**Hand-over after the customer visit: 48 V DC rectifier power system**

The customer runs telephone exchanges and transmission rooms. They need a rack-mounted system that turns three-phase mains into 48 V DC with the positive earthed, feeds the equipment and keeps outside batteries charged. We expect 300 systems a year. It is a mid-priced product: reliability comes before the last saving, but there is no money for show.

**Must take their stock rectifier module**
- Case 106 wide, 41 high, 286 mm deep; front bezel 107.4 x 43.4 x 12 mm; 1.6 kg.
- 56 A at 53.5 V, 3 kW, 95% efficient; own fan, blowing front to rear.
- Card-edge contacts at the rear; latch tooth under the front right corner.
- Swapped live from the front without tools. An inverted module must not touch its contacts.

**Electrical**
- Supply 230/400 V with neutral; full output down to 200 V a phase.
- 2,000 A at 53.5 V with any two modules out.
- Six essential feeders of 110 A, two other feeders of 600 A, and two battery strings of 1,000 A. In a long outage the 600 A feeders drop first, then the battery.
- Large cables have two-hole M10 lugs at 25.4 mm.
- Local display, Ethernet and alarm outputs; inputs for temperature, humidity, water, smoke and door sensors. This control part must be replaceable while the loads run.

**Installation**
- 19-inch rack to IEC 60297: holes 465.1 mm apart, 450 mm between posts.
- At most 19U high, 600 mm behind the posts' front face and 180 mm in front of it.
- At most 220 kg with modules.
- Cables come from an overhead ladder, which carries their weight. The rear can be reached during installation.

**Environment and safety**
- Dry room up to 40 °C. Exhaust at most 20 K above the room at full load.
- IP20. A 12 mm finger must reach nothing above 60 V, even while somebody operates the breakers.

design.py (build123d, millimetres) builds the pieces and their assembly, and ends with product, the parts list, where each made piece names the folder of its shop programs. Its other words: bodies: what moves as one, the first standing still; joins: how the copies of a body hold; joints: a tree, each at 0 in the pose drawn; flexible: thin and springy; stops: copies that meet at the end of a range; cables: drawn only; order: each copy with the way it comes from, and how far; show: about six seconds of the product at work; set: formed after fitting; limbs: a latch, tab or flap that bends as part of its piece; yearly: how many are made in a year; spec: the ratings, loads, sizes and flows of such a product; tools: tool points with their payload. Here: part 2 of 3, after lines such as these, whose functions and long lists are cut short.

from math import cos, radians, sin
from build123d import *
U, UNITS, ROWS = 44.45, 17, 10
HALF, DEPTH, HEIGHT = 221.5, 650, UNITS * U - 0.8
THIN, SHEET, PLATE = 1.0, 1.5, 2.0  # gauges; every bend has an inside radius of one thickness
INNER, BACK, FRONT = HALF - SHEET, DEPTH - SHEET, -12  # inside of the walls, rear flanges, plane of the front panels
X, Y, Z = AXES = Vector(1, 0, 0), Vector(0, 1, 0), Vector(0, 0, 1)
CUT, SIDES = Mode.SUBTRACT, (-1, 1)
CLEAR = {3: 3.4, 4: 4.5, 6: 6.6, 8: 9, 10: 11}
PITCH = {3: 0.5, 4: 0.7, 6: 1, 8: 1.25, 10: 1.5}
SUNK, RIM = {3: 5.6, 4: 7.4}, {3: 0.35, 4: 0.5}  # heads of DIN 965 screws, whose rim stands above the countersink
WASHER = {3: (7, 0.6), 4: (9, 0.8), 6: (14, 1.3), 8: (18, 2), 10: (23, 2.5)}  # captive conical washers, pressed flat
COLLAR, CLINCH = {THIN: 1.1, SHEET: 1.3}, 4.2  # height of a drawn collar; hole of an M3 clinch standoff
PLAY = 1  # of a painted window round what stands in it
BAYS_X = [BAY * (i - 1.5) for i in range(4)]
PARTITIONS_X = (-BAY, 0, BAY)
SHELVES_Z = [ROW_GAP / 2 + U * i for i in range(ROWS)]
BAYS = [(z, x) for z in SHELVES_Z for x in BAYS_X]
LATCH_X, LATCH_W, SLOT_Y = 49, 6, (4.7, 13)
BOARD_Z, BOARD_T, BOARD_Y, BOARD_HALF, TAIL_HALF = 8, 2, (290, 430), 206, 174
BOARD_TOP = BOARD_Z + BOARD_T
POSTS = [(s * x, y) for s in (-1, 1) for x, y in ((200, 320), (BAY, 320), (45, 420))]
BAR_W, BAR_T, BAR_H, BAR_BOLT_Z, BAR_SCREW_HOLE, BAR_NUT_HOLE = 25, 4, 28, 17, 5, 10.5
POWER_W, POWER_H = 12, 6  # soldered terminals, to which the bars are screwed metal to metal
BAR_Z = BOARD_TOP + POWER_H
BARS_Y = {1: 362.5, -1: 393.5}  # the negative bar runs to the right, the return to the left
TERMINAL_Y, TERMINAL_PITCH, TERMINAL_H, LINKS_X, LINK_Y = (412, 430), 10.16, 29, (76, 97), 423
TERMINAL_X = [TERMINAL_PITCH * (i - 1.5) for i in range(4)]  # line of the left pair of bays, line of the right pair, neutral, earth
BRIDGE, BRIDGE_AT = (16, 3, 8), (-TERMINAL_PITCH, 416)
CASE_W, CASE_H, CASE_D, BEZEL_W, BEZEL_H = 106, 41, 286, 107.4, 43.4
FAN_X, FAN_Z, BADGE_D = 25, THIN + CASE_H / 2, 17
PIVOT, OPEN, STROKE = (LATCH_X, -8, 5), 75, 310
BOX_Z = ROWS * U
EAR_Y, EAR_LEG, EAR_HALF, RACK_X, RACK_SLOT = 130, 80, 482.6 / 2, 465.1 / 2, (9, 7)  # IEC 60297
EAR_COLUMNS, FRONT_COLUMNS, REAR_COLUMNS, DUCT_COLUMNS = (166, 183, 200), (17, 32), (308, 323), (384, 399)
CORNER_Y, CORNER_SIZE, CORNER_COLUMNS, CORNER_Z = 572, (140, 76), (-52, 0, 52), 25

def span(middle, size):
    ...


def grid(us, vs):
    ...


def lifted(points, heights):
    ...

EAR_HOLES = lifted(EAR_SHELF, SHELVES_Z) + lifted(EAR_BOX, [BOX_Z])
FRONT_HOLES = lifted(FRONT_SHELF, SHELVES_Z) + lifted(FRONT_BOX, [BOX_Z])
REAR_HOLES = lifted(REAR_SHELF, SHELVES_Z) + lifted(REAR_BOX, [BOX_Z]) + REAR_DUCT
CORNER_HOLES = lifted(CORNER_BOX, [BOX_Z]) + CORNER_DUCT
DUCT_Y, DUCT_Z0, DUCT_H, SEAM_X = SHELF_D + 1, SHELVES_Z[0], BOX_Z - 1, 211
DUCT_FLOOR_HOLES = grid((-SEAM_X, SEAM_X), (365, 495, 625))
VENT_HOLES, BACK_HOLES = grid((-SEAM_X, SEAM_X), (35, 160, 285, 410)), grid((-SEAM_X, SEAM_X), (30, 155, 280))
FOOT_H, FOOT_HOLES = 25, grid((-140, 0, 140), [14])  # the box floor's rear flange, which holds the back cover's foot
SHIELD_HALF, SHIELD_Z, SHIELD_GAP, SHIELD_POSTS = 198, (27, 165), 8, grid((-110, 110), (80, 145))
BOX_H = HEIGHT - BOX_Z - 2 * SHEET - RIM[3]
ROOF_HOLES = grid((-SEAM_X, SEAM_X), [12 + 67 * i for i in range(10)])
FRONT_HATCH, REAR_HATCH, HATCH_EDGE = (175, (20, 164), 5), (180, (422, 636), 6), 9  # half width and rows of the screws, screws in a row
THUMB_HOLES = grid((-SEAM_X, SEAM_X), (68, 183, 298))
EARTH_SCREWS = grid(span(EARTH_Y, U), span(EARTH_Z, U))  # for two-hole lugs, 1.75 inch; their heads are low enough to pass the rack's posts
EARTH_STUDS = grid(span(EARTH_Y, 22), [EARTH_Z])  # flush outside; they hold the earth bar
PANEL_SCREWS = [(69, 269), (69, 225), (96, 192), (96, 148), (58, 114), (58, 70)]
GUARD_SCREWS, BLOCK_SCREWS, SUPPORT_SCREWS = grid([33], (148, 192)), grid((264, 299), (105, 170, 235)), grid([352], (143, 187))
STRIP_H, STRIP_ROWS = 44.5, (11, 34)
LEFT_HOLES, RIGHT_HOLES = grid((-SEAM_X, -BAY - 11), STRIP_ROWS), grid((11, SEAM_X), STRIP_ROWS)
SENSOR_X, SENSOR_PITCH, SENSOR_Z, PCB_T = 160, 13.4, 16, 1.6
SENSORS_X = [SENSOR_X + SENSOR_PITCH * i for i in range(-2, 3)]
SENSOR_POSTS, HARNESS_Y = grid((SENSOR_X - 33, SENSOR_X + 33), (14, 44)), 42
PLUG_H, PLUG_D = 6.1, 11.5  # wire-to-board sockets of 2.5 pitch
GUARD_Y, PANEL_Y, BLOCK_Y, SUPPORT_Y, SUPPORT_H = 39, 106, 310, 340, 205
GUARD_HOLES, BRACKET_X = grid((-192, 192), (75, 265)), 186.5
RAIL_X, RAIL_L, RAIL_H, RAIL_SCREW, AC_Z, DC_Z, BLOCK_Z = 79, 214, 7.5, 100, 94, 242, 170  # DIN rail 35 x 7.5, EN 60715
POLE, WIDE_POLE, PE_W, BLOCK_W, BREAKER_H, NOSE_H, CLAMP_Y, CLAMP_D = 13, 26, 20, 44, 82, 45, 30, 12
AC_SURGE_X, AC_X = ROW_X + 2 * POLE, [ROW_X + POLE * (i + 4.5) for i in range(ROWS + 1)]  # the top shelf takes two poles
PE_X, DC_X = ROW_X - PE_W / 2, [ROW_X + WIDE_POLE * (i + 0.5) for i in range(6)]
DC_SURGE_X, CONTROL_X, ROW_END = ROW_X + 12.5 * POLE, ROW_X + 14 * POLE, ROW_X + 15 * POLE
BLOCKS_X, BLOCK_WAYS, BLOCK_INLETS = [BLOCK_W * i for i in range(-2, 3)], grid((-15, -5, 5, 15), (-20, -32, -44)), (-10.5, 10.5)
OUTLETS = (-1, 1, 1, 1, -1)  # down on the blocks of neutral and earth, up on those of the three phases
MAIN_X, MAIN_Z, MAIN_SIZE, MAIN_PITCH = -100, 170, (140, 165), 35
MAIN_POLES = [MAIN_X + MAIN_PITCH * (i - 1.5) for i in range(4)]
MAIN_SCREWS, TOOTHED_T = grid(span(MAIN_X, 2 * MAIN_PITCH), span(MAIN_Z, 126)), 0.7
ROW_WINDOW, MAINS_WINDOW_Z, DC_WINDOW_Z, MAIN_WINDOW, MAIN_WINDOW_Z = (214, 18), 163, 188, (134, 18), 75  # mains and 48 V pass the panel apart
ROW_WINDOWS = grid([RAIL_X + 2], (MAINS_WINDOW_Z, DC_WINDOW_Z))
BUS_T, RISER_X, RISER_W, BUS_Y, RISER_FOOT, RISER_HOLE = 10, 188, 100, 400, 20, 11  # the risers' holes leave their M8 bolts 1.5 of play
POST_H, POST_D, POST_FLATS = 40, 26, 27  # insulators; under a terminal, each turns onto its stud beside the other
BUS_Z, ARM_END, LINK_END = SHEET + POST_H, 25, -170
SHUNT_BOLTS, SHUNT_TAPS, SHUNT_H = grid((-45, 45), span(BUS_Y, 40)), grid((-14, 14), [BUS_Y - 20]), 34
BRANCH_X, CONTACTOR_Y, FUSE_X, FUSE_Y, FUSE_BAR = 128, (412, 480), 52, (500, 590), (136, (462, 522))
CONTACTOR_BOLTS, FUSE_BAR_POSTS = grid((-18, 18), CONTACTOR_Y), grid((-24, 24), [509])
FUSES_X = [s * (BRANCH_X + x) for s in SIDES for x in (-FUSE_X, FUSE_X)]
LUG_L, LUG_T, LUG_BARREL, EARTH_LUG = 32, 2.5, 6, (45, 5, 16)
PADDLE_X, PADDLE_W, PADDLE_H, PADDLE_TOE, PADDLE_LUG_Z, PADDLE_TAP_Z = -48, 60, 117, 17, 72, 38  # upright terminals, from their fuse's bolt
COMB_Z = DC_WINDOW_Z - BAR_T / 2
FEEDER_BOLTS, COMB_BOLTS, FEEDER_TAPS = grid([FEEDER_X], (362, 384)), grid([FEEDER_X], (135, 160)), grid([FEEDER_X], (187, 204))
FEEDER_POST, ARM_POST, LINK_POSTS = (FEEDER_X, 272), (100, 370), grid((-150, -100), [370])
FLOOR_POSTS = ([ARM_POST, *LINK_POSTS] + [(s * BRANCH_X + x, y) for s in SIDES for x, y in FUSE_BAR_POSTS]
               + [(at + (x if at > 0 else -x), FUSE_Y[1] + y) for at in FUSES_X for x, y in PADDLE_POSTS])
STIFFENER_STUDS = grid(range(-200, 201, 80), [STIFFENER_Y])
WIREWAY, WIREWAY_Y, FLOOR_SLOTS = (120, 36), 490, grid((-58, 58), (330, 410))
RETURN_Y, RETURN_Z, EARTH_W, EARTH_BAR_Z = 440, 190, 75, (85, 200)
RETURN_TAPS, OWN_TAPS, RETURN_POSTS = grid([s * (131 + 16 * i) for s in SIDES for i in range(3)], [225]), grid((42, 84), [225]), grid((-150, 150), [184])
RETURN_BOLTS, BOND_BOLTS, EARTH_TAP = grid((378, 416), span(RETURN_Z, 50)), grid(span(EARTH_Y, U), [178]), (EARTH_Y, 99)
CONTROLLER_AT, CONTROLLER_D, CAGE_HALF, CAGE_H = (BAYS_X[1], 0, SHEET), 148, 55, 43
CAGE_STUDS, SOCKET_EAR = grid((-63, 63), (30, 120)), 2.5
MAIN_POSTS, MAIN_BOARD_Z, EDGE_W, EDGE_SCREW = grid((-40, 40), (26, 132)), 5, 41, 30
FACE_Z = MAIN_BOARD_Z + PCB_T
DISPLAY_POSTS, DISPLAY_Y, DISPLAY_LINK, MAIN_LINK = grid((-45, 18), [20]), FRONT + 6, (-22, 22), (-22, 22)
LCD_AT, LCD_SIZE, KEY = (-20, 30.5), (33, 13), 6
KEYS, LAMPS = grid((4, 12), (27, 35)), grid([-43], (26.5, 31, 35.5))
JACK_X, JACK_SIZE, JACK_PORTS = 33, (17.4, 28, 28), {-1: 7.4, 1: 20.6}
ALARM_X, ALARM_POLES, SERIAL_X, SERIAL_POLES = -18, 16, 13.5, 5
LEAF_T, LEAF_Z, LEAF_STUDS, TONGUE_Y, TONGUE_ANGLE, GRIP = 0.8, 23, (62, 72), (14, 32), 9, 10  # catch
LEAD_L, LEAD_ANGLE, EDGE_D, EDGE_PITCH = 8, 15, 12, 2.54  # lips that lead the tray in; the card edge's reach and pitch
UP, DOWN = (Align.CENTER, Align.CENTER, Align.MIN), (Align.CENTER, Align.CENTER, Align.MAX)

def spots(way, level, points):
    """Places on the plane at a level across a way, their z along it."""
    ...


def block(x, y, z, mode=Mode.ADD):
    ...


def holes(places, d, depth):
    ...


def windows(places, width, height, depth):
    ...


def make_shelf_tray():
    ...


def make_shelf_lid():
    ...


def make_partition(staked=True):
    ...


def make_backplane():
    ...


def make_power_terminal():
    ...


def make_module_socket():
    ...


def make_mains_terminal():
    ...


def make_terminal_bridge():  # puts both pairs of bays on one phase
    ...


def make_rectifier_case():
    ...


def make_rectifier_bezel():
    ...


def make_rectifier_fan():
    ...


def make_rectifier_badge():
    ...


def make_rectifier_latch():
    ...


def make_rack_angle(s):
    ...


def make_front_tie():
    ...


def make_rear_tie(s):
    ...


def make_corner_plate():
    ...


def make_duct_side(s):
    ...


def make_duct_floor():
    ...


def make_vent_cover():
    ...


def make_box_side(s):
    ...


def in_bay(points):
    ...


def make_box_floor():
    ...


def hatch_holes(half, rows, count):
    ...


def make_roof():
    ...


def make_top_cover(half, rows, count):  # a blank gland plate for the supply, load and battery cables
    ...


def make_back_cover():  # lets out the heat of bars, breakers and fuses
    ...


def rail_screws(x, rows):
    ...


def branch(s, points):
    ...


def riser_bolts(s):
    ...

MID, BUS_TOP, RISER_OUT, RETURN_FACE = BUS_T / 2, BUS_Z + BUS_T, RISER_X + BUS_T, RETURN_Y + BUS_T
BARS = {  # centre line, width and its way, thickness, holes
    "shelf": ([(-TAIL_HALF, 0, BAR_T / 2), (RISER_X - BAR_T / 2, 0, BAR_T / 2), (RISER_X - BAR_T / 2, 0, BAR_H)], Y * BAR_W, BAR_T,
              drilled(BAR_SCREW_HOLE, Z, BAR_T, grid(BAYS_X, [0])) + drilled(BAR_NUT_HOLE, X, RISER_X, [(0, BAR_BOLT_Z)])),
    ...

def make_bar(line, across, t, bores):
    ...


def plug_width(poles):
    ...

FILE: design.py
def make_controller_board():
    with BuildPart() as board:
        block(span(0, 92), (FRONT + 1.5, CONTROLLER_D - 6), (0, PCB_T))
        block(span(0, EDGE_W), (0, CONTROLLER_D + EDGE_D), (0, PCB_T))
        fillet(board.edges().filter_by(Axis.Z), 1)
        holes(spots(Z, PCB_T, MAIN_POSTS), 3.2, PCB_T)
    return board.part


def make_display_board():
    with BuildPart() as board:
        block((-49.5, 22.5), (15.5, 40.5), (0, PCB_T))
        holes(spots(Z, PCB_T, DISPLAY_POSTS), 3.2, PCB_T)
    return board.part

def make_sensor_board():
    with BuildPart() as board:
        block(span(SENSOR_X, 68), (FRONT + 2, 10), (0, PCB_T))
        block(span(SENSOR_X, 76), (4, 50), (0, PCB_T))
        fillet(board.edges().filter_by(Axis.Z), 1)
        holes(spots(Z, PCB_T, SENSOR_POSTS), 3.2, PCB_T)
    return board.part


def make_plug_socket(poles):
    with BuildPart() as socket:
        block(span(0, plug_width(poles)), (0, PLUG_D), (0, PLUG_H))
        block(span(0, plug_width(poles) - 1.6), (0, 7), (1, PLUG_H - 0.9), CUT)
        with Locations(*spots(-Y, 7, [(2.5 * (i - (poles - 1) / 2), 3) for i in range(poles)])):
            Box(0.6, 0.6, 6, align=UP)
    return socket.part


def make_network_jack():
    with BuildPart() as jack:
        block(span(0, JACK_SIZE[0]), (0, JACK_SIZE[1]), (0, JACK_SIZE[2]))
        for s, z in JACK_PORTS.items():  # RJ45, IEC 60603-7; both latches face outward
            block(span(0, 11.9), (0, 8.7), span(z, 6.8), CUT)
            block(span(0, 6.3), (0, 11.2), (z, z + s * 5), CUT)
            block(span(0, 4.06), (0, 11.2), (z, z + s * 6.3), CUT)
            block(span(0, 6.3), (2.4, 11.2), (z, z + s * 6.3), CUT)
    return jack.part


def make_edge_socket():
    with BuildPart() as socket:
        block(span(0, EDGE_W + 8), (0, 14), span(0, 9))
        block(span(0, 2 * EDGE_SCREW + 10), (0, SOCKET_EAR), span(0, 9))
        block(span(0, EDGE_W + 1.2), (0, EDGE_D - 0.5), span(0, PCB_T + 0.3), CUT)
        with BuildSketch(Plane.XZ):
            Rectangle(EDGE_W + 4.2, PCB_T + 3.3)
        extrude(amount=-1.5, taper=45, mode=CUT)
        holes(spots(Y, SOCKET_EAR, grid((-EDGE_SCREW, EDGE_SCREW), [0])), CLEAR[3], SOCKET_EAR)
    return socket.part


def make_display():
    with BuildPart() as display:
        Box(LCD_SIZE[0] + 4, LCD_SIZE[1] + 4, 4.8, align=UP)
        Box(LCD_SIZE[0] - PLAY, LCD_SIZE[1] - PLAY, 5.8, align=UP)
    return display.part


def make_key_switch():
    with BuildPart() as switch:
        Box(6, 6, 3.5, align=UP)
        holes(spots(Z, 3.5, [(0, 0)]), 3.6, 1.5)
    return switch.part


def make_key():
    with BuildPart() as key:
        block(span(0, KEY), span(0, KEY), (4.3, 7.3))
        chamfer(key.faces().sort_by(Axis.Z)[-1].edges(), 0.4)
        with Locations((0, 0, 2.25)):
            Cylinder(1.75, 3, align=UP)
    return key.part


def make_lamp():
    with BuildPart() as lamp:
        Cylinder(1.5, 6.5, align=UP)
        fillet(lamp.edges().sort_by(Axis.Z)[-1], 1.2)
    return lamp.part


# Fasteners

def cross_recess(level, d):
    with Locations((0, 0, level)), PolarLocations(0, 2, angular_range=180):
        Box(d, d / 4, d / 3, align=DOWN, mode=CUT)


def make_sunk_screw(d, length):
    with BuildPart() as screw:
        Cylinder(SUNK[d] / 2, RIM[d], align=UP)
        Cone(d / 2, SUNK[d] / 2, (SUNK[d] - d) / 2, align=DOWN)
        Cylinder(d / 2, length - RIM[d], align=DOWN)
        cross_recess(RIM[d], d)
    return screw.part


def washer_and_shank(d, length):
    Cylinder(WASHER[d][0] / 2, WASHER[d][1], align=UP)
    Cylinder(d / 2, length - WASHER[d][1], align=DOWN)


def make_pan_screw(d, length):
    head, height = {3: (5.6, 2.4), 4: (8, 3.1)}[d]
    with BuildPart() as screw:
        Cylinder(head / 2, WASHER[d][1] + height, align=UP)
        chamfer(screw.edges().sort_by(Axis.Z)[-1], d / 3)
        washer_and_shank(d, length)
        cross_recess(WASHER[d][1] + height, d)
    return screw.part


def make_earth_screw():
    with BuildPart() as screw:
        Cylinder(6, 2.5, align=UP)
        fillet(screw.edges().sort_by(Axis.Z)[-1], 1.5)
        Cylinder(3, 12, align=DOWN)
        cross_recess(2.5, 6)
    return screw.part


def make_bolt(d, length):
    flats, height = {6: (10, 4), 8: (13, 5.3), 10: (16, 6.4)}[d]
    with BuildPart() as bolt:
        with BuildSketch():
            RegularPolygon(flats / 2, 6, major_radius=False)
        extrude(amount=WASHER[d][1] + height)
        washer_and_shank(d, length)
    return bolt.part


def make_nut(d):
    flats, height, insert = {3: (5.5, 2.4, 1.6), 6: (10, 5.2, 0)}[d]
    with BuildPart() as nut:
        with BuildSketch():
            RegularPolygon(flats / 2, 6, major_radius=False)
        extrude(amount=height)
        Cylinder(flats / 2 - 0.2, height + insert, align=UP)
        Hole(d / 2)
    return nut.part


def make_bar_nut():
    with BuildPart() as nut:
        Cylinder(6.35, 5.5, align=UP)
        Cylinder(BAR_NUT_HOLE / 2, 2, align=DOWN)
        Hole(4)
    return nut.part


def make_toothed_washer():
    with BuildPart() as washer:
        Cylinder(5.5, TOOTHED_T, align=UP)
        Hole(3.2)
        with PolarLocations(5.5, 12):
            Box(2.4, 0.6, 2 * TOOTHED_T, mode=CUT)
    return washer.part


def make_stud(d, length):
    with BuildPart() as stud:
        Cylinder(d / 2, length, align=UP)
        chamfer(stud.edges().sort_by(Axis.Z)[-1], d / 10)
    return stud.part


def make_standoff(length):
    with BuildPart() as standoff:
        Cylinder(CLINCH / 2, length, align=UP)
        Hole(1.5)
    return standoff.part


def make_screw_retainer():
    with BuildPart() as retainer:
        Cylinder(4.5, 2, align=UP)
        Cylinder(3.2, -FRONT, align=DOWN)
        Hole(CLEAR[4] / 2)
    return retainer.part

def make_thumb_screw():
    with BuildPart() as screw:
        with Locations((0, 0, 2)):
            Cylinder(6, 7, align=UP)
        chamfer(screw.edges().filter_by(GeomType.CIRCLE), 0.8)
        with Locations((0, 0, 5.5)), PolarLocations(6.2, 20):
            Box(0.8, 0.8, 8, rotation=(0, 0, 45), mode=CUT)
        windows(spots(Z, 9, [(0, 0)]), 12, 1.2, 1.5)
        Cylinder(2, 2, align=UP)
        Cylinder(2, 5 - FRONT, align=DOWN)
    return screw.part


# Where each copy stands, and the order of assembly

PLACES, JOINS, ORDER, BODIES, JOINTS, STOPS = {}, [], [], {"frame": []}, [], []
BOX = Pos(0, 0, BOX_Z)
CONTROLLER = BOX * Pos(CONTROLLER_AT)


def book(name, places=(Pos(),), frame=Pos()):
    """Gives a piece more copies, and returns their names."""
    known = PLACES.setdefault(name, [])
    known += [frame * p for p in places]
    return [f"{name}-{i + 1}" for i in range(len(known) - len(places), len(known))]


def step(names, way=Z, travel=60):
    return {"put": names, "from": list(way), "travel": travel}


def joined(names, host, how):
    JOINS.extend([name, host[0], how] for name in names)
    return names


def group(name, steps, way=Z, travel=60):
    return [{"group": name, "steps": steps}, step(["@" + name], way, travel)]


def clipped(names, rail, travel=110):
    return [step([name], -Y, travel) for name in joined(names, rail, "snap")]


def turned(s, y):
    """The right-hand piece, or the same piece turned about to the left."""
    return Pos(0, y, 0) * Rot(0, 0, 90 - 90 * s) * Pos(0, -y, 0)


def above(places, height):
    return [p * Pos(0, 0, height) for p in places]


def aimed(way, level, points, toward):
    """Places of lugs on a face, their barrels pointing one way."""
    return [Plane(p.position, x_dir=toward, z_dir=way).location for p in spots(way, level, points)]


HAND, TRAYS = {-1: "Left", 1: "Right"}, []
for row, z in enumerate(SHELVES_Z):
    shelf = Pos(0, 0, z)
    tray, lid, board = book("Shelf tray", [shelf]), book("Shelf lid", [shelf]), book("Backplane", [shelf * Pos(0, 0, BOARD_Z)])
    partitions = joined(joined(book("Partition", [Pos(x, 0, 0) for x in PARTITIONS_X], shelf), tray, "stake"), lid, "stake")
    sockets, terminal = book("Module socket", [Pos(x, 0, BOARD_TOP) for x in BAYS_X], shelf), book("Mains terminal", [Pos(0, 0, BOARD_TOP)], shelf)
    soldered = sockets + terminal + book("Power terminal", spots(Z, BOARD_TOP, grid(BAYS_X, BARS_Y.values())), shelf)
    backplane = [step(board), step(joined(soldered, board, "solder"))]
    for s in SIDES:
        seat = shelf * Pos(0, BARS_Y[s], BAR_Z) * turned(s, 0)
        bar = book("Shelf bar", [seat])
        backplane += group(f"bar {row + 1} {HAND[s]}", [
            step(bar), step(joined(book("Bar nut", spots(-X, RISER_X - BAR_T, [(0, BAR_BOLT_Z)]), seat), bar, "press"), -s * X, 15)])
    backplane += [step(book("Bar screw", spots(Z, BAR_Z + BAR_T, grid(BAYS_X, BARS_Y.values())), shelf))]
    if row < ROWS - 1:
        backplane += [step(joined(book("Terminal bridge", spots(Z, BOARD_TOP + TERMINAL_H, [BRIDGE_AT]), shelf), terminal, "press"))]
    ORDER += group(f"shelf {row + 1}", [
        step(tray), step(joined(book("Backplane standoff", spots(Z, 0, POSTS), shelf), tray, "press"), -Z), step(partitions), step(lid),
        *group(f"backplane {row + 1}", backplane, Y, 170), step(book("Board screw", spots(Z, BOARD_TOP, POSTS), shelf))])
    TRAYS += tray

floor, sensor_board = book("Box floor", [BOX]), book("Sensor board", [BOX * Pos(0, 0, SENSOR_Z)])
strip_posts = spots(-Y, SHEET, LEFT_HOLES + RIGHT_HOLES)
sensor_sockets = joined(book("Sensor socket", [Pos(x, FRONT, SENSOR_Z + PCB_T) for x in SENSORS_X], BOX), sensor_board, "solder")
edge_z = FACE_Z - PCB_T / 2
cage = book("Controller cage", [CONTROLLER])
ORDER += group("floor", [
    step(floor),
    step(joined(book("Insulator stud", spots(Z, 0, FLOOR_POSTS + [FEEDER_POST]), BOX) + book("Cage stud", spots(Z, 0, in_bay(CAGE_STUDS) + STIFFENER_STUDS), BOX)
                + book("Sensor standoff", spots(Z, 0, SENSOR_POSTS), BOX), floor, "press"), -Z),
    step(joined(book("Strip standoff", strip_posts[2:6], BOX), floor, "press"), Y, 20),
    step(joined(book("Grommet", [BOX * Pos(0, WIREWAY_Y, SHEET / 2)]), floor, "snap")),
    *group("cage", [step(cage), step(book("Edge socket", [CONTROLLER * Pos(0, CONTROLLER_D + SHEET, edge_z)]), Y),
                    step(book("Board screw", spots(Y, CONTROLLER_D + SHEET + SOCKET_EAR, grid((-EDGE_SCREW, EDGE_SCREW), [edge_z])), CONTROLLER), Y)]),
    step(book("Floor stiffener", [BOX * Pos(0, 0, SHEET)])), step(book("Small nut", spots(Z, 2 * SHEET, in_bay(CAGE_STUDS) + STIFFENER_STUDS), BOX)),
    *group("sensors", [step(sensor_board), step(sensor_sockets)], Y, 30),
    step(book("Board screw", spots(Z, SENSOR_Z + PCB_T, SENSOR_POSTS), BOX)),
    step(book("Insulator", spots(Z, SHEET, FLOOR_POSTS), BOX) + book("Tall insulator", spots(Z, SHEET, [FEEDER_POST]), BOX))])

bus, over = BOX * Pos(0, 0, BUS_Z), BOX * Pos(0, 0, BUS_TOP)
paddles = [Pos(x, FUSE_Y[1], 0) * turned(1 if x > 0 else -1, 0) for x in FUSES_X]
SENSE_LUGS = [aimed(s * X, s * (BRANCH_X + x + PADDLE_X + MID), [(FUSE_Y[1], BUS_Z + PADDLE_TAP_Z)], -Y)[0] for s in SIDES for x in (-FUSE_X, FUSE_X)]
SHUNT_LUGS, FEEDER_LUGS = aimed(Z, BUS_TOP + SHUNT_H, SHUNT_TAPS, -Y), aimed(Z, COMB_Z, FEEDER_TAPS, X)
PLUS_LUGS, EARTH_LUGS = aimed(-Y, RETURN_Y, OWN_TAPS, Z), aimed(-X, INNER - BUS_T, [EARTH_TAP], -Y)
ORDER += [
    step(book("Negative riser", [BOX]), Z, 500),
    step(book("Link bar", [bus]) + book("Battery bar", [Pos(-BRANCH_X, 0, 0)], bus) + book("Load bar", [Pos(BRANCH_X, 0, 0)], bus)
         + book("Battery terminal", paddles[:2], bus) + book("Load terminal", paddles[2:], bus), Z, 130),
    step(book("Shunt", [over]) + book("Feeder bar", [BOX]) + book("Battery contactor", [Pos(-BRANCH_X, 0, 0)], over)
         + book("Load contactor", [Pos(BRANCH_X, 0, 0)], over) + book("Battery fuse", [Pos(x, 0, 0) for x in FUSES_X[:2]], over)
         + book("Load fuse", [Pos(x, 0, 0) for x in FUSES_X[2:]], over), Z, 150),
    step(book("Small lug", FEEDER_LUGS, BOX) + book("Fused lug", SHUNT_LUGS, BOX)),
    step(book("Insulator bolt", spots(Z, 0, FLOOR_POSTS) + spots(Z, BUS_T, [FEEDER_POST]), over) + book("Riser bolt", spots(Z, BUS_T, FEEDER_BOLTS), over)
         + book("Bus bolt", spots(Z, BUS_T, SHUNT_BOLTS + branch(-1, CONTACTOR_BOLTS) + branch(1, CONTACTOR_BOLTS) + grid(FUSES_X, FUSE_Y)), over)
         + book("Lug bolt", above(FEEDER_LUGS + SHUNT_LUGS, LUG_T), BOX))]
for s, lugs in ((-1, SENSE_LUGS[:2]), (1, SENSE_LUGS[2:])):
    ORDER += [step(book("Fused lug", lugs, BOX), Z, 100), step(book("Lug bolt", above(lugs, LUG_T), BOX), s * X, 20)]

panel, block_panel, support = book("Breaker panel", [BOX]), book("Block panel", [BOX]), book("Bar support", [BOX])
ac_row, dc_row, block_row = BOX * Pos(0, PANEL_Y, AC_Z), BOX * Pos(0, PANEL_Y, DC_Z), BOX * Pos(0, BLOCK_Y, BLOCK_Z)
rails = book("DIN rail", [ac_row * Pos(RAIL_X, 0, 0), dc_row * Pos(RAIL_X, 0, 0), block_row])
ac_units = (book("AC surge protector", [Pos(AC_SURGE_X, 0, 0)], ac_row) + book("Shelf breaker", [Pos(x, 0, 0) for x in AC_X[:-2]], ac_row)
            + book("Top shelf breaker", [Pos(sum(AC_X[-2:]) / 2, 0, 0)], ac_row))
load_breakers = book("Load breaker", [Pos(x, 0, 0) for x in DC_X], dc_row)
dc_units = (book("Earth terminal", [Pos(PE_X, 0, 0)], dc_row) + book("DC surge protector", [Pos(DC_SURGE_X, 0, 0)], dc_row)
            + book("Controller breaker", [Pos(CONTROL_X, 0, 0)], dc_row))
blocks = book("Distribution block", [Pos(x, 0, 0) * Rot(0, 90 - 90 * end, 0) for x, end in zip(BLOCKS_X, OUTLETS)], block_row)
grommets = (book("Row grommet", spots(-Y, PANEL_Y + SHEET / 2, ROW_WINDOWS), BOX)
            + book("Main grommet", spots(-Y, PANEL_Y + SHEET / 2, [(MAIN_X, MAIN_WINDOW_Z)]), BOX))
ORDER += [{"group": "breakers", "steps": [
    step(panel), step(joined(grommets, panel, "snap"), -Y), step(rails[:1] + book("Main breaker", [BOX]), -Y, 100),
    step(book("Rail screw", spots(-Y, PANEL_Y - 1, rail_screws(RAIL_X, [AC_Z])), BOX) + book("Breaker screw", spots(-Y, PANEL_Y - 6, MAIN_SCREWS), BOX), -Y, 100)]},
    {"group": "blocks", "steps": [step(block_panel), step(rails[2:], -Y), step(book("Rail screw", spots(-Y, BLOCK_Y - 1, rail_screws(0, [BLOCK_Z])), BOX), -Y)]},
    {"group": "support", "steps": [
        step(support), step(joined(book("Insulator stud", spots(Y, RETURN_Y - POST_H - SHEET, RETURN_POSTS), BOX), support, "press"), -Y, 20),
        step(book("Insulator", spots(Y, RETURN_Y - POST_H, RETURN_POSTS), BOX), Y)]}]

for s, posts in ((1, strip_posts[6:]), (-1, strip_posts[:2])):
    side, bracket = book(f"{HAND[s]} box side", [BOX]), book("Guard bracket", [Pos(0, 0, MAIN_Z) * Rot(0, 90 - 90 * s, 0) * Pos(0, 0, -MAIN_Z)], BOX)
    steps = [step(side), step(joined(book("Strip standoff", posts, BOX), side, "press"), Y, 20),
             step(bracket, -s * X), step(book("Cover screw", spots(s * X, s * HALF, GUARD_SCREWS), BOX), s * X)]
    if s > 0:
        steps += [step(joined(book("Earth stud", spots(-X, HALF, EARTH_STUDS), BOX), side, "press"), X, 30), step(book("Earth bar", [BOX]), -X),
                  step(book("Toothed washer", spots(-X, INNER - BUS_T, EARTH_STUDS), BOX) + book("Cable lug", EARTH_LUGS, BOX), -X),
                  step(book("Earth nut", spots(-X, INNER - BUS_T - TOOTHED_T, EARTH_STUDS), BOX) + book("Short bolt", above(EARTH_LUGS, EARTH_LUG[1]), BOX), -X)]
    else:
        ORDER += [step(["@breakers", "@blocks", "@support"], -X, 450),
                  *group("loads", [step(rails[1:2]), *clipped(load_breakers, rails[1:]), step(book("Breaker comb", [BOX]), -Z, 30)], -Y, 180),
                  step(book("Rail screw", spots(-Y, PANEL_Y - 1, rail_screws(RAIL_X, [DC_Z])), BOX), -Y, 110),
                  step(book("Short bolt", spots(Z, COMB_Z + BAR_T, COMB_BOLTS), BOX)),
                  *clipped(blocks, rails[2:], 30), *clipped(ac_units, rails[:1]), *clipped(dc_units, rails[1:]),
                  {"put": book("Return bar", [BOX]), "path": [[-12, 0, 0], [0, 0, 200]]}, step(book("Return riser", [BOX]), Z, 720),
                  step(book("Insulator bolt", spots(Y, RETURN_FACE, RETURN_POSTS), BOX), Y, 25),
                  step(book("Bus bolt", spots(-X, -RISER_OUT, RETURN_BOLTS), BOX) + book("Tag bolt", spots(-X, INNER - 2 * BUS_T, BOND_BOLTS), BOX), -X, 30),
                  step(book("Small lug", PLUS_LUGS, BOX)), step(book("Lug bolt", above(PLUS_LUGS, LUG_T), BOX), -Y, 20)]
    ORDER += group(f"{HAND[s]} side", steps, s * X)
ORDER += [step(book("Cover screw", spots(s * X, s * HALF, PANEL_SCREWS + BLOCK_SCREWS + SUPPORT_SCREWS), BOX), s * X) for s in SIDES]


def side_screws(s, points):
    deep = [p for p in points if 0 < p[1] - BOX_Z < STRIP_H]  # these pass the box's side and go into its floor
    return step(book("Side screw", spots(s * X, s * (HALF + PLATE), [p for p in points if p not in deep]))
                + book("Floor screw", spots(s * X, s * (HALF + PLATE), deep)), s * X)


for s in SIDES:  # the frame sets the shelves' pitch before the risers are bolted to them, from outside
    ORDER += [step(book(f"{HAND[s]} rack angle") + book("Front tie", [turned(s, sum(FRONT_COLUMNS) / 2)]), s * X), side_screws(s, EAR_HOLES + FRONT_HOLES)]
ORDER += [step(book("Riser bolt", spots(s * X, s * RISER_OUT, riser_bolts(s)), BOX), s * X) for s in SIDES] + [step(book("Duct floor"), Y, 320)]
for s in SIDES:
    ORDER += [step(book(f"{HAND[s]} duct side"), s * X), step(book(f"{HAND[s]} rear tie") + book("Corner plate", [turned(s, CORNER_Y)]), s * X),
              side_screws(s, REAR_HOLES + CORNER_HOLES)]

cover, back = book("Front cover", [BOX]), book("Back cover", [BOX])
ORDER += [
    step(book("Cover screw", spots(-Z, DUCT_Z0, DUCT_FLOOR_HOLES)), -Z),
    step(book("Roof", [BOX])), step(book("Cover screw", spots(Z, BOX_H + SHEET, ROOF_HOLES), BOX)),
    step(book("Front top cover", [BOX]) + book("Rear top cover", [BOX])),
    step(book("Cover screw", spots(Z, BOX_H + 2 * SHEET, hatch_holes(*FRONT_HATCH) + hatch_holes(*REAR_HATCH)), BOX)),
    *group("back", [step(back), step(joined(book("Shield standoff", spots(-Y, DEPTH, SHIELD_POSTS), BOX), back, "press"), Y),
                    step(book("Terminal shield", [BOX]), -Y), step(book("Board screw", spots(-Y, DEPTH - SHIELD_GAP - SHEET, SHIELD_POSTS), BOX), -Y)], Y),
    step(book("Vent cover"), Y), step(book("Board screw", spots(Y, DEPTH, VENT_HOLES + lifted(BACK_HOLES + FOOT_HOLES, [BOX_Z]))), Y),
    step(book("Toothed washer", spots(X, HALF, EARTH_SCREWS), BOX), X), step(book("Earth screw", spots(X, HALF + TOOTHED_T, EARTH_SCREWS), BOX), X),
    step(book("Left panel", [BOX]) + book("Right panel", [BOX]), -Y),
    step(book("Panel screw", spots(-Y, FRONT, LEFT_HOLES + RIGHT_HOLES), BOX), -Y),
    step(book("Dead front", [BOX]), -Y), step(book("Board screw", spots(-Y, GUARD_Y, GUARD_HOLES), BOX), -Y),
    *group("cover", [step(cover), step(joined(book("Screw retainer", spots(-Y, FRONT, THUMB_HOLES), BOX), cover, "press"), -Y)], -Y),
    step(book("Thumb screw", spots(-Y, FRONT, THUMB_HOLES), BOX), -Y)]

first = {name: len(places) for name, places in PLACES.items()}
face, main_level = CONTROLLER * Plane.XZ.offset(-DISPLAY_Y).location, CONTROLLER * Pos(0, FRONT, FACE_Z)
tray, leaf = book("Controller tray", [CONTROLLER]), book("Controller latch", [CONTROLLER])
main_board, display_board = book("Controller board", [CONTROLLER * Pos(0, 0, MAIN_BOARD_Z)]), book("Display board", [face * Pos(0, 0, -PCB_T)])
ports = (book("Network jack", [Pos(JACK_X, 0, 0)], main_level) + book("Alarm socket", [Pos(ALARM_X, 0, 0)], main_level)
         + book("Serial socket", [Pos(SERIAL_X, 0, 0)], main_level))
switches, keys = book("Key switch", [Pos(p) for p in KEYS], face), book("Key", [Pos(p) for p in KEYS], face)
lights = book("Display", [Pos(LCD_AT)], face) + book("Lamp", [Pos(p) for p in LAMPS], face)
joined(switches + lights, display_board, "solder")
ORDER += group("controller", [
    step(tray), step(joined(book("Controller standoff", spots(Z, 0, MAIN_POSTS), CONTROLLER), tray, "press"), -Z),
    step(joined(book("Display standoff", spots(Y, FRONT, DISPLAY_POSTS), CONTROLLER), tray, "press"), -Y),
    step(joined(book("Cage stud", spots(-X, CASE_W / 2, grid(LEAF_STUDS, [LEAF_Z])), CONTROLLER), tray, "press"), X),
    {"put": leaf, "path": [[-4.5, 0, 0], [0, 0, 50]]}, step(book("Small nut", spots(-X, CASE_W / 2 - THIN - LEAF_T, grid(LEAF_STUDS, [LEAF_Z])), CONTROLLER), -X, 15),
    *group("display", [step(display_board), step(switches + keys + lights, -Y)], Y, 20),
    step(book("Board screw", spots(Y, DISPLAY_Y + PCB_T, DISPLAY_POSTS), CONTROLLER), Y, 20),
    *group("processor", [step(main_board), step(joined(ports, main_board, "solder"))], Y, 170),
    step(book("Board screw", spots(Z, FACE_Z, MAIN_POSTS), CONTROLLER))], -Y, 180)
BODIES["controller"] = [f"{name}-{i + 1}" for name, places in PLACES.items() if name != "Key" for i in range(first.get(name, 0), len(places))]
JOINTS += [{"name": "controller", "type": "slide", "on": "frame", "moves": "controller", "at": list(CONTROLLER.position), "axis": [0, -1, 0],
            "range": [0, 170], "comes_out": True, "after": {"controller latch": 3.5}}]
STOPS += [{"joint": "controller", "at": 0, "between": tray + cage}]
for key, switch, place in zip(keys, switches, PLACES["Key"]):
    BODIES[key] = [key]
    JOINTS += [{"name": key, "type": "slide", "on": "controller", "moves": key, "at": list(place.position), "axis": [0, 1, 0], "range": [0, 0.25]}]

for n, (z, x) in enumerate(BAYS, 1):
    bay = Pos(x, 0, z)
    case, bezel, latch = book("Rectifier case", [bay]), book("Rectifier bezel", [bay]), book("Rectifier latch", [bay * Pos(LATCH_X, 0, 0)])
    fan, badge = book("Rectifier fan", spots(Y, 0, [(FAN_X, FAN_Z)]), bay), book("Rectifier badge", spots(-Y, FRONT, [(FAN_X, FAN_Z)]), bay)
    BODIES[f"rectifier {n}"], BODIES[f"latch {n}"] = case + fan + bezel + badge, latch
    JOINTS += [{"name": f"rectifier {n}", "type": "slide", "on": "frame", "moves": f"rectifier {n}", "at": [x, 0, z + FAN_Z], "axis": [0, -1, 0],
                "range": [0, STROKE], "comes_out": True, "after": {f"latch {n}": OPEN}},
               {"name": f"latch {n}", "type": "hinge", "on": f"rectifier {n}", "moves": f"latch {n}", "at": list((bay * Pos(PIVOT)).position),
                "axis": [1, 0, 0], "range": [0, OPEN], "holds_by": latch + bezel}]
    STOPS += [{"joint": f"rectifier {n}", "at": 0, "between": bezel + [TRAYS[(n - 1) // len(BAYS_X)]]}]
    ORDER += group(f"module {n}", [step(case), step(fan, -Y), step(bezel + badge, -Y)], -Y, STROKE)  # it comes built
    ORDER += [{**step(latch, -Y, 40), "turn": {"at": JOINTS[-1]["at"], "axis": [1, 0, 0], "angle": OPEN}}]  # the lever comes on the module and is only shut last


# Wiring, from the box's origin

def wire(d, colour, *points, body="frame"):
    path = [Vector(p) + Z * BOX_Z for p in points]
    ways = [(path[min(i + 1, len(path) - 1)] - path[max(i - 1, 0)]).normalized() for i in range(len(path))]
    return {"d": d, "finish": f"{colour} rubber", "through": [[body, list(p), list(way)] for p, way in zip(path, ways)]}


def clamp(x, rail_y, z, end, height=BREAKER_H):
    """From the floor of a device's upper (1) or lower (-1) wire clamp out into the open."""
    return [(x, rail_y - CLAMP_Y, z + end * reach) for reach in (height / 2 - CLAMP_D, height / 2 + 4)]


def from_block(n, way):
    x, y = BLOCK_WAYS[way]
    return clamp(BLOCKS_X[n] + x, BLOCK_Y + CLAMP_Y + y, BLOCK_Z, OUTLETS[n])


def block_inlet(n, way=0):
    return clamp(BLOCKS_X[n] + BLOCK_INLETS[way], BLOCK_Y, BLOCK_Z, -OUTLETS[n])[::-1]


def from_lug(place, length=LUG_L, barrel=LUG_BARREL):
    return [(place * Pos(length + reach, 0, barrel / 2)).position for reach in (-14, 6)]


def through_panel(x, z):
    return [(x, PANEL_Y + 8, z), (x, PANEL_Y - 4, z)]


def to_ac_row(n, way, x):
    """From a block, under the comb, down into a clamp of the mains row."""
    start = from_block(n, way)
    over = [(start[0][0], 245, 245), (start[0][0], 212, 200)] if OUTLETS[n] > 0 else [(start[0][0], 235, 105)]
    return [*start, *over, ((start[0][0] + x) / 2, 185, 158), (x, 135, 160), *through_panel(x, MAINS_WINDOW_Z), *clamp(x, PANEL_Y, AC_Z, 1)[::-1]]


def over_panel(x):
    return [(x, PANEL_Y + 25, 296), (x, PANEL_Y - 10, 301), *clamp(x, PANEL_Y, DC_Z, 1)[::-1]]


def under_dc_row(x, lane):
    """From a lower clamp of the 48 V row, through its window, to the right of the feeder bar."""
    return [*clamp(x, PANEL_Y, DC_Z, -1), (x, PANEL_Y - 16, DC_WINDOW_Z), (x, PANEL_Y + 2, DC_WINDOW_Z), (x + 8, PANEL_Y + 14, DC_WINDOW_Z + 9), (lane, 140, 204)]


def under_panel(x):
    return [*clamp(x, PANEL_Y, AC_Z, -1), (x, PANEL_Y, 24), (x, 150, 24)]


def down_duct(x, layer):
    y = WIREWAY_Y + 9 * layer
    return [(x, 310, 20 + 8 * layer), (x, y - 30, 24 + 8 * layer), (x, y, 5), (x, y, -6)]


COLOURS = ("blue", "brown", "black", "grey", "green")  # neutral, L1, L2, L3, earth
FEEDS = [(row, 0, 1 + row % 3) for row in range(ROWS - 1)] + [(ROWS - 1, 0, 2), (ROWS - 1, 1, 3)]  # shelf, pole, phase: 12, 14 and 14 modules
CONTROL_POLES, TAGS_Y, TAGS_Z = span(CONTROL_X, POLE), CONTROLLER_D + SHEET + 14, SHEET + edge_z
CABLES = [wire(13.5, "green", *from_lug(EARTH_LUGS[0], *EARTH_LUG[::2]), (202, 380, 82), (202, 310, 78), (200, 270, 130), (192, 275, 230), (145, 280, 272), *block_inlet(4, 1)),
          wire(13.5, "green", *clamp(PE_X, PANEL_Y, DC_Z, -1), *through_panel(PE_X + 2, MAINS_WINDOW_Z)[::-1], (-20, 165, 163), (-22, 205, 215), (20, 240, 275), *block_inlet(4)),
          wire(5, "green", *under_panel(AC_SURGE_X + 1.5 * POLE), (90, 235, 70), *from_block(4, ROWS)[::-1]),
          wire(5, "blue", *under_dc_row(DC_SURGE_X, 195), (212, 170, 192), *from_lug(FEEDER_LUGS[0])[::-1]),
          wire(5, "black", *from_lug(PLUS_LUGS[0]), (60, 400, 290), (140, 220, 296), *over_panel(DC_SURGE_X)),
          wire(4, "blue", *from_lug(FEEDER_LUGS[1]), (210, 200, 215), (190, 170, 280), *over_panel(CONTROL_POLES[0])),
          wire(4, "black", *from_lug(PLUS_LUGS[1]), (100, 400, 290), (170, 220, 296), *over_panel(CONTROL_POLES[1]))]
for n, x in enumerate(MAIN_POLES):
    rise = [(BLOCKS_X[n] + BLOCK_INLETS[0], 262, 90)] if OUTLETS[n] > 0 else [(x + 15, 235, 120), (x + 22, 262, 235)]
    CABLES += [wire(12, COLOURS[n], *clamp(x, PANEL_Y, MAIN_Z, -1, MAIN_SIZE[1]), *through_panel(x, MAIN_WINDOW_Z)[::-1], (x, 170, MAIN_WINDOW_Z), *rise, *block_inlet(n)),
               wire(5, COLOURS[n], *to_ac_row(n, ROWS, AC_SURGE_X + POLE * (n - 1.5)))]
for i, (x, (row, pole, phase)) in enumerate(zip(AC_X, FEEDS)):
    z, lane = SHELVES_Z[row] + BOARD_TOP + 10 - BOX_Z, 9 * (i - ROWS / 2)
    CABLES += [wire(7, COLOURS[phase], *to_ac_row(phase, i // 3 + 4 * pole, x))]
    cores = [(phase, pole, -1, [*under_panel(x), (lane, 250, 12)])]
    cores += [(n, way, way - 2, [*from_block(n, row), (lane, 285, 60)]) for n, way in ((0, 2), (4, 3)) if not pole]
    for n, way, layer, feed in cores:
        drop = [(lane, WIREWAY_Y + 9 * layer, z + 45)] if row < ROWS - 1 else []
        CABLES += [wire(7, COLOURS[n], *feed, *down_duct(lane, layer), *drop, *[(TERMINAL_X[way], TERMINAL_Y[1] + dy, z) for dy in (14, -10)])]
for row, z in enumerate(SHELVES_Z):
    top = z + BOARD_TOP - BOX_Z
    inlet = [(LINKS_X[0], LINK_Y, top + 20), (LINKS_X[0], LINK_Y, top + 7)]
    if row < ROWS - 1:
        CABLES += [wire(3, "grey", (LINKS_X[1], LINK_Y, top + U + 7), (LINKS_X[1], LINK_Y + 8, top + U + 18), (LINKS_X[0], LINK_Y + 20, top + U), *inlet)]
LEADS = [("blue" if i else "black", [(40, 185 + 6 * i, 42), (200 + 6 * i, 160, 60), (200 + 6 * i, 155, 170), *under_dc_row(x, 196 + 6 * i)[::-1]])
         for i, x in enumerate(CONTROL_POLES[::-1])]  # the breaker opens both poles of the supply
LEADS += [("white", [(-60, 260, 40), (p.position.X, 325, 60), *from_lug(p)[::-1]]) for p in SHUNT_LUGS]
LEADS += [("white", [(-62 - 3 * i, 250, 6), (-62 - 3 * i, 450, 6), (-70, 505, 14), (-70 * (p.position.X < 0), 520, 26), (p.position.X, 535, 31), *from_lug(p)[::-1]])
          for i, p in enumerate(SENSE_LUGS)]  # the controller reads each battery's voltage, and sees a blown fuse or an open contactor
LEADS += [("grey", [(-40, 200, 12), *down_duct(53, -1), (LINKS_X[0], LINK_Y + 20, -8), *inlet]),  # CAN bus
          ("grey", [(30, 170, 36), (SENSOR_X, 130, 12), (SENSOR_X, 70, 36), (SENSOR_X, HARNESS_Y, SENSOR_Z + PCB_T + 7)]),  # sensors
          ("grey", [(40, 197, 42), (196, 175, 60), (200, 170, 170), (190, 125, 215), (DC_X[-1] + 11, PANEL_Y + 8, DC_WINDOW_Z + 4),
                    (DC_X[-1] + 10, PANEL_Y - 8, DC_WINDOW_Z + 3), (DC_X[-1] + 10, PANEL_Y - 10, DC_Z - BREAKER_H / 2)])]  # trip contacts, in a chain
LEADS += [("grey", [(s * 72, 250, 40), (s * 72, 335, 75), (s * 72, 400, 90), (s * BRANCH_X - s * 20, sum(CONTACTOR_Y) / 2 - 20, 100)]) for s in SIDES]  # coils
# Each lead's tag on the edge socket, as way from the left and upper (1) or lower row: plus, minus, shunt, terminals, CAN, sensors, trip contacts, coils
TAGS = [*grid((1, 0, 3, 4), [1]), *grid(range(3, 7), [-1]), (5.5, 1), (12.5, 1), (2, -1), (7.5, 1), (9.5, 1)]
for (way, row), (colour, run) in zip(TAGS, LEADS):
    x, z = CONTROLLER_AT[0] + EDGE_PITCH * (way - 7), TAGS_Z + 2 * row
    CABLES += [wire(2.5, colour, (x, TAGS_Y, z), (x, TAGS_Y + 12, z + 2), *run)]
DISPLAY_LEAD = [(DISPLAY_LINK[0], y, DISPLAY_LINK[1]) for y in (DISPLAY_Y + PCB_T + 4, 12)] + [(*MAIN_LINK, z) for z in (18, FACE_Z + 4)]
for i, colour in enumerate(("red", "yellow", "white", "black")):  # pin 1 to pin 1, with half a twist: the display's plug is on the back of its board
    CABLES += [wire(0.8, colour, *[Vector(p) + CONTROLLER_AT + across * (i - 1.5) for p, across in zip(DISPLAY_LEAD, (-X, Z, X, X))], body="controller")]
for n, (z, x) in enumerate(BAYS, 1):
    for colour, dz in (("red", 4), ("black", 6)):  # the fan's leads
        CABLES += [wire(1.2, colour, *[(x + dx, y, z + dz - BOX_Z) for dx, y in ((FAN_X - 14, 28), (FAN_X - 16, 40), (0, 55))], body=f"rectifier {n}")]

# The product

DARK = "#333332 paint"
RECTIFIER = "hot-swap rectifier module 230 V in, 48 V 56 A out, 106 x 298 x 42.5"
KEY_SWITCH = "tactile switch 6 x 6 x 7.3 with square cap, 1.6 N"


def made(names, material, finish):
    return {name: {"folder": name.lower().replace(" ", "_"), "material": material, "finish": finish} for name in names}


def unit(name, material, finish, grams, **more):
    return {"bought": name, "material": material, "finish": finish, "grams": grams, **more}


def thread(d, start, end, male=True):
    return {"male": male, "d": d, "pitch": PITCH[d], "from": [0, 0, start], "to": [0, 0, end]}


def insulator(height, grams):
    return unit(f"standoff insulator M6 x {height}, {POST_FLATS} across flats, glass-filled polyester V0", "bakelite", "#a8322a plastic", grams,
                threads=[thread(6, 0, 14, False), thread(6, height, height - 14, False)])


def sunk_screw(d, length, finish="nickel"):
    return unit(f"countersunk screw DIN 965 M{d}x{length}, cross recess, with locking patch", "steel", finish, round(0.007 * d * d * length, 1),
                threads=[thread(d, (d - SUNK[d]) / 2, RIM[d] - length)])


def washer_screw(head, d, length):
    return unit(f"{head} M{d}x{length} with captive conical spring washer", "steel", "zinc steel", round(0.007 * d * d * (length + 2.5 * d), 1),
                threads=[thread(d, 0, WASHER[d][1] - length)])


product = {
    "name": "48 V DC rectifier system, 40 slots",
    "yearly": 300,
    "pieces": {
        **made(["Shelf tray", "Shelf lid", "Front tie", "Corner plate", "Duct floor", "Vent cover", "Box floor", "Roof", "Front top cover",
                "Rear top cover", "Back cover", "Breaker panel", "Dead front", "Guard bracket", "Block panel", "Bar support", "Controller cage", "Floor stiffener",
                *[f"{hand} {name}" for hand in HAND.values() for name in ("rack angle", "rear tie", "duct side", "box side")]],
               "galvanised steel DX51D", "zinc steel"),
        "Partition": {"folder": "partition", "material": "galvanised steel DX51D", "finish": "zinc steel", "set": True},
        **made(["Front cover", "Left panel", "Right panel", "Controller tray"], "steel DC01", DARK),
        "Controller latch": {"folder": "controller_latch", "material": "stainless spring steel 301", "finish": "blackened steel", "flexible": True},
        **made(["Shelf bar", "Negative riser", "Return riser", "Link bar", "Battery bar", "Battery terminal", "Feeder bar", "Return bar",
                "Earth bar", "Breaker comb"], "copper", "tin"),
        **{f"Load {name}": {"folder": f"battery_{name}", "material": "copper", "finish": "tin"} for name in ("bar", "terminal")},
        **made(["Terminal shield"], "PC V0", "clear"),
        **made(["Backplane", "Controller board", "Display board", "Sensor board"], "FR4", "green"),
        "Rectifier case": unit(RECTIFIER, "steel", "zinc steel", 1480),
        "Rectifier bezel": unit(RECTIFIER, "PC-ABS V0", "#1b1b1a plastic", 30),
        "Rectifier fan": unit("fan 40 x 28, 12 V 12 W 30 CFM 700 Pa", "PBT-GF30 V0", "black plastic", 50),  # sold inside the module
        "Rectifier badge": unit(RECTIFIER, "PC", "#ee8676 plastic", 1),
        "Rectifier latch": unit(RECTIFIER, "PA6-GF30 V0", "#262625 plastic", 3),
        "Module socket": unit("power card-edge socket, right angle, 250 V 25 A and 60 V 70 A", "PBT-GF30 V0", "black plastic", 30),
        "Power terminal": unit("solder-in power terminal M4, 12 x 12 x 6, 100 A", "brass", "tin", 7, threads=[thread(4, POWER_H, 0, False)]),
        "Mains terminal": unit("push-in terminal block, 4 poles, pcb 10.16 mm, 16 mm2, 1000 V, 76 A", "PA6 V0", "green plastic", 33),
        "Terminal bridge": unit("insulated plug-in bridge, 2 poles at 10.16, 76 A", "PA6 V0", "red plastic", 3),
        "Main breaker": unit("moulded-case circuit breaker, 4 poles, 400 V 315 A, electronic trip, clamps for 120 mm2", "bakelite", "light grey plastic", 2400),
        "Shelf breaker": unit("hydraulic-magnetic circuit breaker, 1 pole, 230 V 75 A, DIN rail clip", "PA6 V0", "white plastic", 100),
        "Top shelf breaker": unit("hydraulic-magnetic circuit breaker, 2 poles, 400 V 40 A, DIN rail clip", "PA6 V0", "white plastic", 200),
        "Load breaker": unit("hydraulic-magnetic circuit breaker, 1 pole, 80 V DC 125 A, trip contact, DIN rail clip", "PA6 V0", "white plastic", 190),
        "Controller breaker": unit("hydraulic-magnetic circuit breaker, 2 poles, 80 V DC 3 A, DIN rail clip", "PA6 V0", "white plastic", 200),
        "AC surge protector": unit("surge protector with its own fuses, 4 poles, 385 V 40 kA, DIN rail clip", "PA6 V0", "light grey plastic", 350),
        "DC surge protector": unit("surge protector with its own fuse, 75 V DC 20 kA, DIN rail clip", "PA6 V0", "light grey plastic", 100),
        "Earth terminal": unit("protective earth terminal block, 70 mm2, DIN rail clip", "PA6 V0", "#7fb042 plastic", 200),
        "Distribution block": unit("distribution terminal block, 2 x 120 mm2 or flexible bar 20 x 5 in, 12 x 16 mm2 out, 690 V 400 A, DIN rail clip", "PA6 V0", "grey plastic", 400),
        "DIN rail": unit(f"DIN rail 35 x 7.5 x {RAIL_L}, EN 60715", "steel", "zinc steel", 75),
        "Shunt": unit("current shunt 2500 A 25 mV", "copper", "copper", 1500,
                      threads=[{**thread(6, 0, 0, False), "from": [*p, SHUNT_H], "to": [*p, SHUNT_H - 12]} for p in SHUNT_TAPS]),
        "Load contactor": unit("busbar contactor 80 V DC 1600 A, latching coil 48 V 1 A", "copper", "black plastic", 1700),
        "Battery contactor": unit("busbar contactor 80 V DC 2400 A, latching coil 48 V 1 A", "copper", "black plastic", 2000),
        "Load fuse": unit("bolted-tag fuse 80 V DC 800 A", "copper", "white plastic", 550),
        "Battery fuse": unit("bolted-tag fuse 80 V DC 1200 A", "copper", "white plastic", 600),
        "Insulator": insulator(POST_H, 50),
        "Tall insulator": insulator(POST_H + BUS_T, 60),
        "Cable lug": unit("tubular cable lug 70 mm2, M8", "copper", "tin", 40),
        "Small lug": unit("tubular cable lug 6 mm2, M6", "copper", "tin", 6),
        "Fused lug": unit("sense lead lug M6 with in-line fuse 125 V DC 0.25 A", "copper", "tin", 6),
        **{name: unit("rubber grommet {} x {}".format(*size), "rubber EPDM", "black rubber", 10)
           for name, size in (("Grommet", WIREWAY), ("Row grommet", ROW_WINDOW), ("Main grommet", MAIN_WINDOW))},
        "Edge socket": unit("card-edge socket, 2 x 15 at 2.54, with ears and solder tags", "PBT-GF30 V0", "black plastic", 10),
        "Sensor socket": unit("wire-to-board socket, 4 poles at 2.5, right angle", "PA6 V0", "white plastic", 1),
        "Alarm socket": unit("wire-to-board socket, 16 poles at 2.5, right angle", "PA6 V0", "white plastic", 3),
        "Serial socket": unit("wire-to-board socket, 5 poles at 2.5, right angle", "PA6 V0", "white plastic", 1),
        "Network jack": unit("RJ45 jack, two stacked, shielded", "brass", "nickel", 12),
        "Display": unit("graphic LCD 128 x 48 with backlight, I2C, 3.3 V 0.1 W", "glass", "#8c9484 plastic", 6),
        "Lamp": unit("LED 3 mm on a spacer, 2 V 5 mA", "PC", "#9bbf7a plastic", 0.2),  # red, yellow and green
        "Key switch": unit(KEY_SWITCH, "PA6", "black plastic", 0.25),
        "Key": unit(KEY_SWITCH, "acetal (POM)", "white plastic", 0.15),
        "Toothed washer": unit("toothed lock washer DIN 6798 A 6.4", "steel", "zinc steel", 0.3),
        "Side screw": sunk_screw(4, 6), "Floor screw": sunk_screw(4, 8), "Cover screw": sunk_screw(3, 5), "Panel screw": sunk_screw(3, 6, "blackened steel"),
        **{name: washer_screw("pan head screw", *size) for name, size in {
            "Board screw": (3, 6), "Bar screw": (4, 10), "Rail screw": (4, 5), "Breaker screw": (4, 10)}.items()},
        "Earth screw": unit("low-head screw M6x12, head 12 x 2.5, cross recess", "steel", "nickel", 4.5, threads=[thread(6, 0, -12)]),
        **{name: washer_screw("hexagon bolt", *size) for name, size in {
            "Riser bolt": (8, 25), "Short bolt": (8, 16), "Insulator bolt": (6, 20), "Lug bolt": (6, 12), "Bus bolt": (10, 25), "Tag bolt": (10, 22)}.items()},
        "Bar nut": unit("self-clinching nut M8", "steel", "zinc steel", 4, threads=[thread(8, 5.5, -2, False)]),
        "Thumb screw": unit("captive thumb screw M4, knurled and slotted", "steel", "nickel", 8, threads=[thread(4, FRONT, FRONT - 5)]),
        "Screw retainer": unit("press-in retainer for a captive screw M4", "steel", "nickel", 3),
        **{name: {"bought": size} for name, size in {
            "Small nut": "ISO10511 M3", "Earth nut": "ISO4032 M6", "Cage stud": "STUD M3x8", "Insulator stud": "STUD M6x12", "Earth stud": "STUD M6x20",
            "Backplane standoff": "STANDOFF M3x8", "Strip standoff": "STANDOFF M3x12", "Sensor standoff": "STANDOFF M3x16",
            "Controller standoff": "STANDOFF M3x5", "Display standoff": "STANDOFF M3x6", "Shield standoff": "STANDOFF M3x8"}.items()},
    },
    "bodies": BODIES,
    "joins": JOINS,
    "joints": JOINTS,
    "stops": STOPS,

    "limbs": [{"name": "controller latch", "of": "Controller latch-1", "box": [[40, -25, 0], [65, 55, 45]], "at": list((CONTROLLER * Pos(CASE_W / 2 - THIN, 55, LEAF_Z)).position),
               "axis": [0, 0, -1], "range": [0, 3.5]}],
    "cables": CABLES,
    "order": ORDER,
    "show": [{"light": True, "seconds": 0.5}, {"move": {"latch 32": OPEN}, "seconds": 0.7}, {"move": {"rectifier 32": 260}, "seconds": 1.8},
             {"move": {"rectifier 32": 0}, "seconds": 1.8}, {"move": {"latch 32": 0}, "seconds": 0.7}],
    # The supply is 230/400 V in three phases, the watts are the output, and what is swapped is one 1.6 kg rectifier
    "spec": {"size": [2 * EAR_HALF, None, HEIGHT], "volts": 230, "watts": 120000, "ip": 20,
             "mates": [["Right rack angle-1", f"rack 19 {UNITS}U"], ["Network jack-1", "RJ45 jack"]],
             "swap": {"pull": [0, -1, 0], "grip": "Rectifier latch-32", "release": "latch 32", "tools": False},
             "air": {"in": [0, -1, 0], "watts": 6300, "rise": 20},
             "amps": {"Negative riser-1": 2240, "Return riser-1": 2240, "Return bar-1": 2240, "Shelf bar-1": 224, "Link bar-1": 2240, "Battery bar-1": 1120,
                      "Battery terminal-1": 1120, "Load bar-1": 800, "Load terminal-1": 800, "Feeder bar-1": 750, "Breaker comb-1": 750}},
}


def copies(name, piece):
    return [place * piece for place in PLACES[name]]


if __name__ == "__main__":
    assembly = Compound(children=[
        *copies("Shelf tray", make_shelf_tray()),  # Shelf tray
        *copies("Shelf lid", make_shelf_lid()),  # Shelf lid
        *copies("Partition", make_partition()),  # Partition
        *copies("Backplane", make_backplane()),  # Backplane
        *copies("Shelf bar", make_bar(*BARS["shelf"])),  # Shelf bar
        *copies("Bar nut", make_bar_nut()),  # Bar nut
        *copies("Power terminal", make_power_terminal()),  # Power terminal
        *copies("Terminal bridge", make_terminal_bridge()),  # Terminal bridge
        *copies("Module socket", make_module_socket()),  # Module socket
        *copies("Mains terminal", make_mains_terminal()),  # Mains terminal
        *copies("Rectifier case", make_rectifier_case()),  # Rectifier case
        *copies("Rectifier bezel", make_rectifier_bezel()),  # Rectifier bezel
        *copies("Rectifier fan", make_rectifier_fan()),  # Rectifier fan
        *copies("Rectifier badge", make_rectifier_badge()),  # Rectifier badge
        *copies("Rectifier latch", make_rectifier_latch()),  # Rectifier latch
        *copies("Left rack angle", make_rack_angle(-1)),  # Left rack angle
        *copies("Right rack angle", make_rack_angle(1)),  # Right rack angle
        *copies("Left rear tie", make_rear_tie(-1)),  # Left rear tie
        *copies("Right rear tie", make_rear_tie(1)),  # Right rear tie
        *copies("Left duct side", make_duct_side(-1)),  # Left duct side
        *copies("Right duct side", make_duct_side(1)),  # Right duct side
        *copies("Left box side", make_box_side(-1)),  # Left box side
        *copies("Right box side", make_box_side(1)),  # Right box side
        *copies("Front tie", make_front_tie()),  # Front tie
        *copies("Corner plate", make_corner_plate()),  # Corner plate
        *copies("Duct floor", make_duct_floor()),  # Duct floor
        *copies("Vent cover", make_vent_cover()),  # Vent cover
        *copies("Box floor", make_box_floor()),  # Box floor
        *copies("Roof", make_roof()),  # Roof
        *copies("Front top cover", make_top_cover(*FRONT_HATCH)),  # Front top cover
        *copies("Rear top cover", make_top_cover(*REAR_HATCH)),  # Rear top cover
        *copies("Back cover", make_back_cover()),  # Back cover
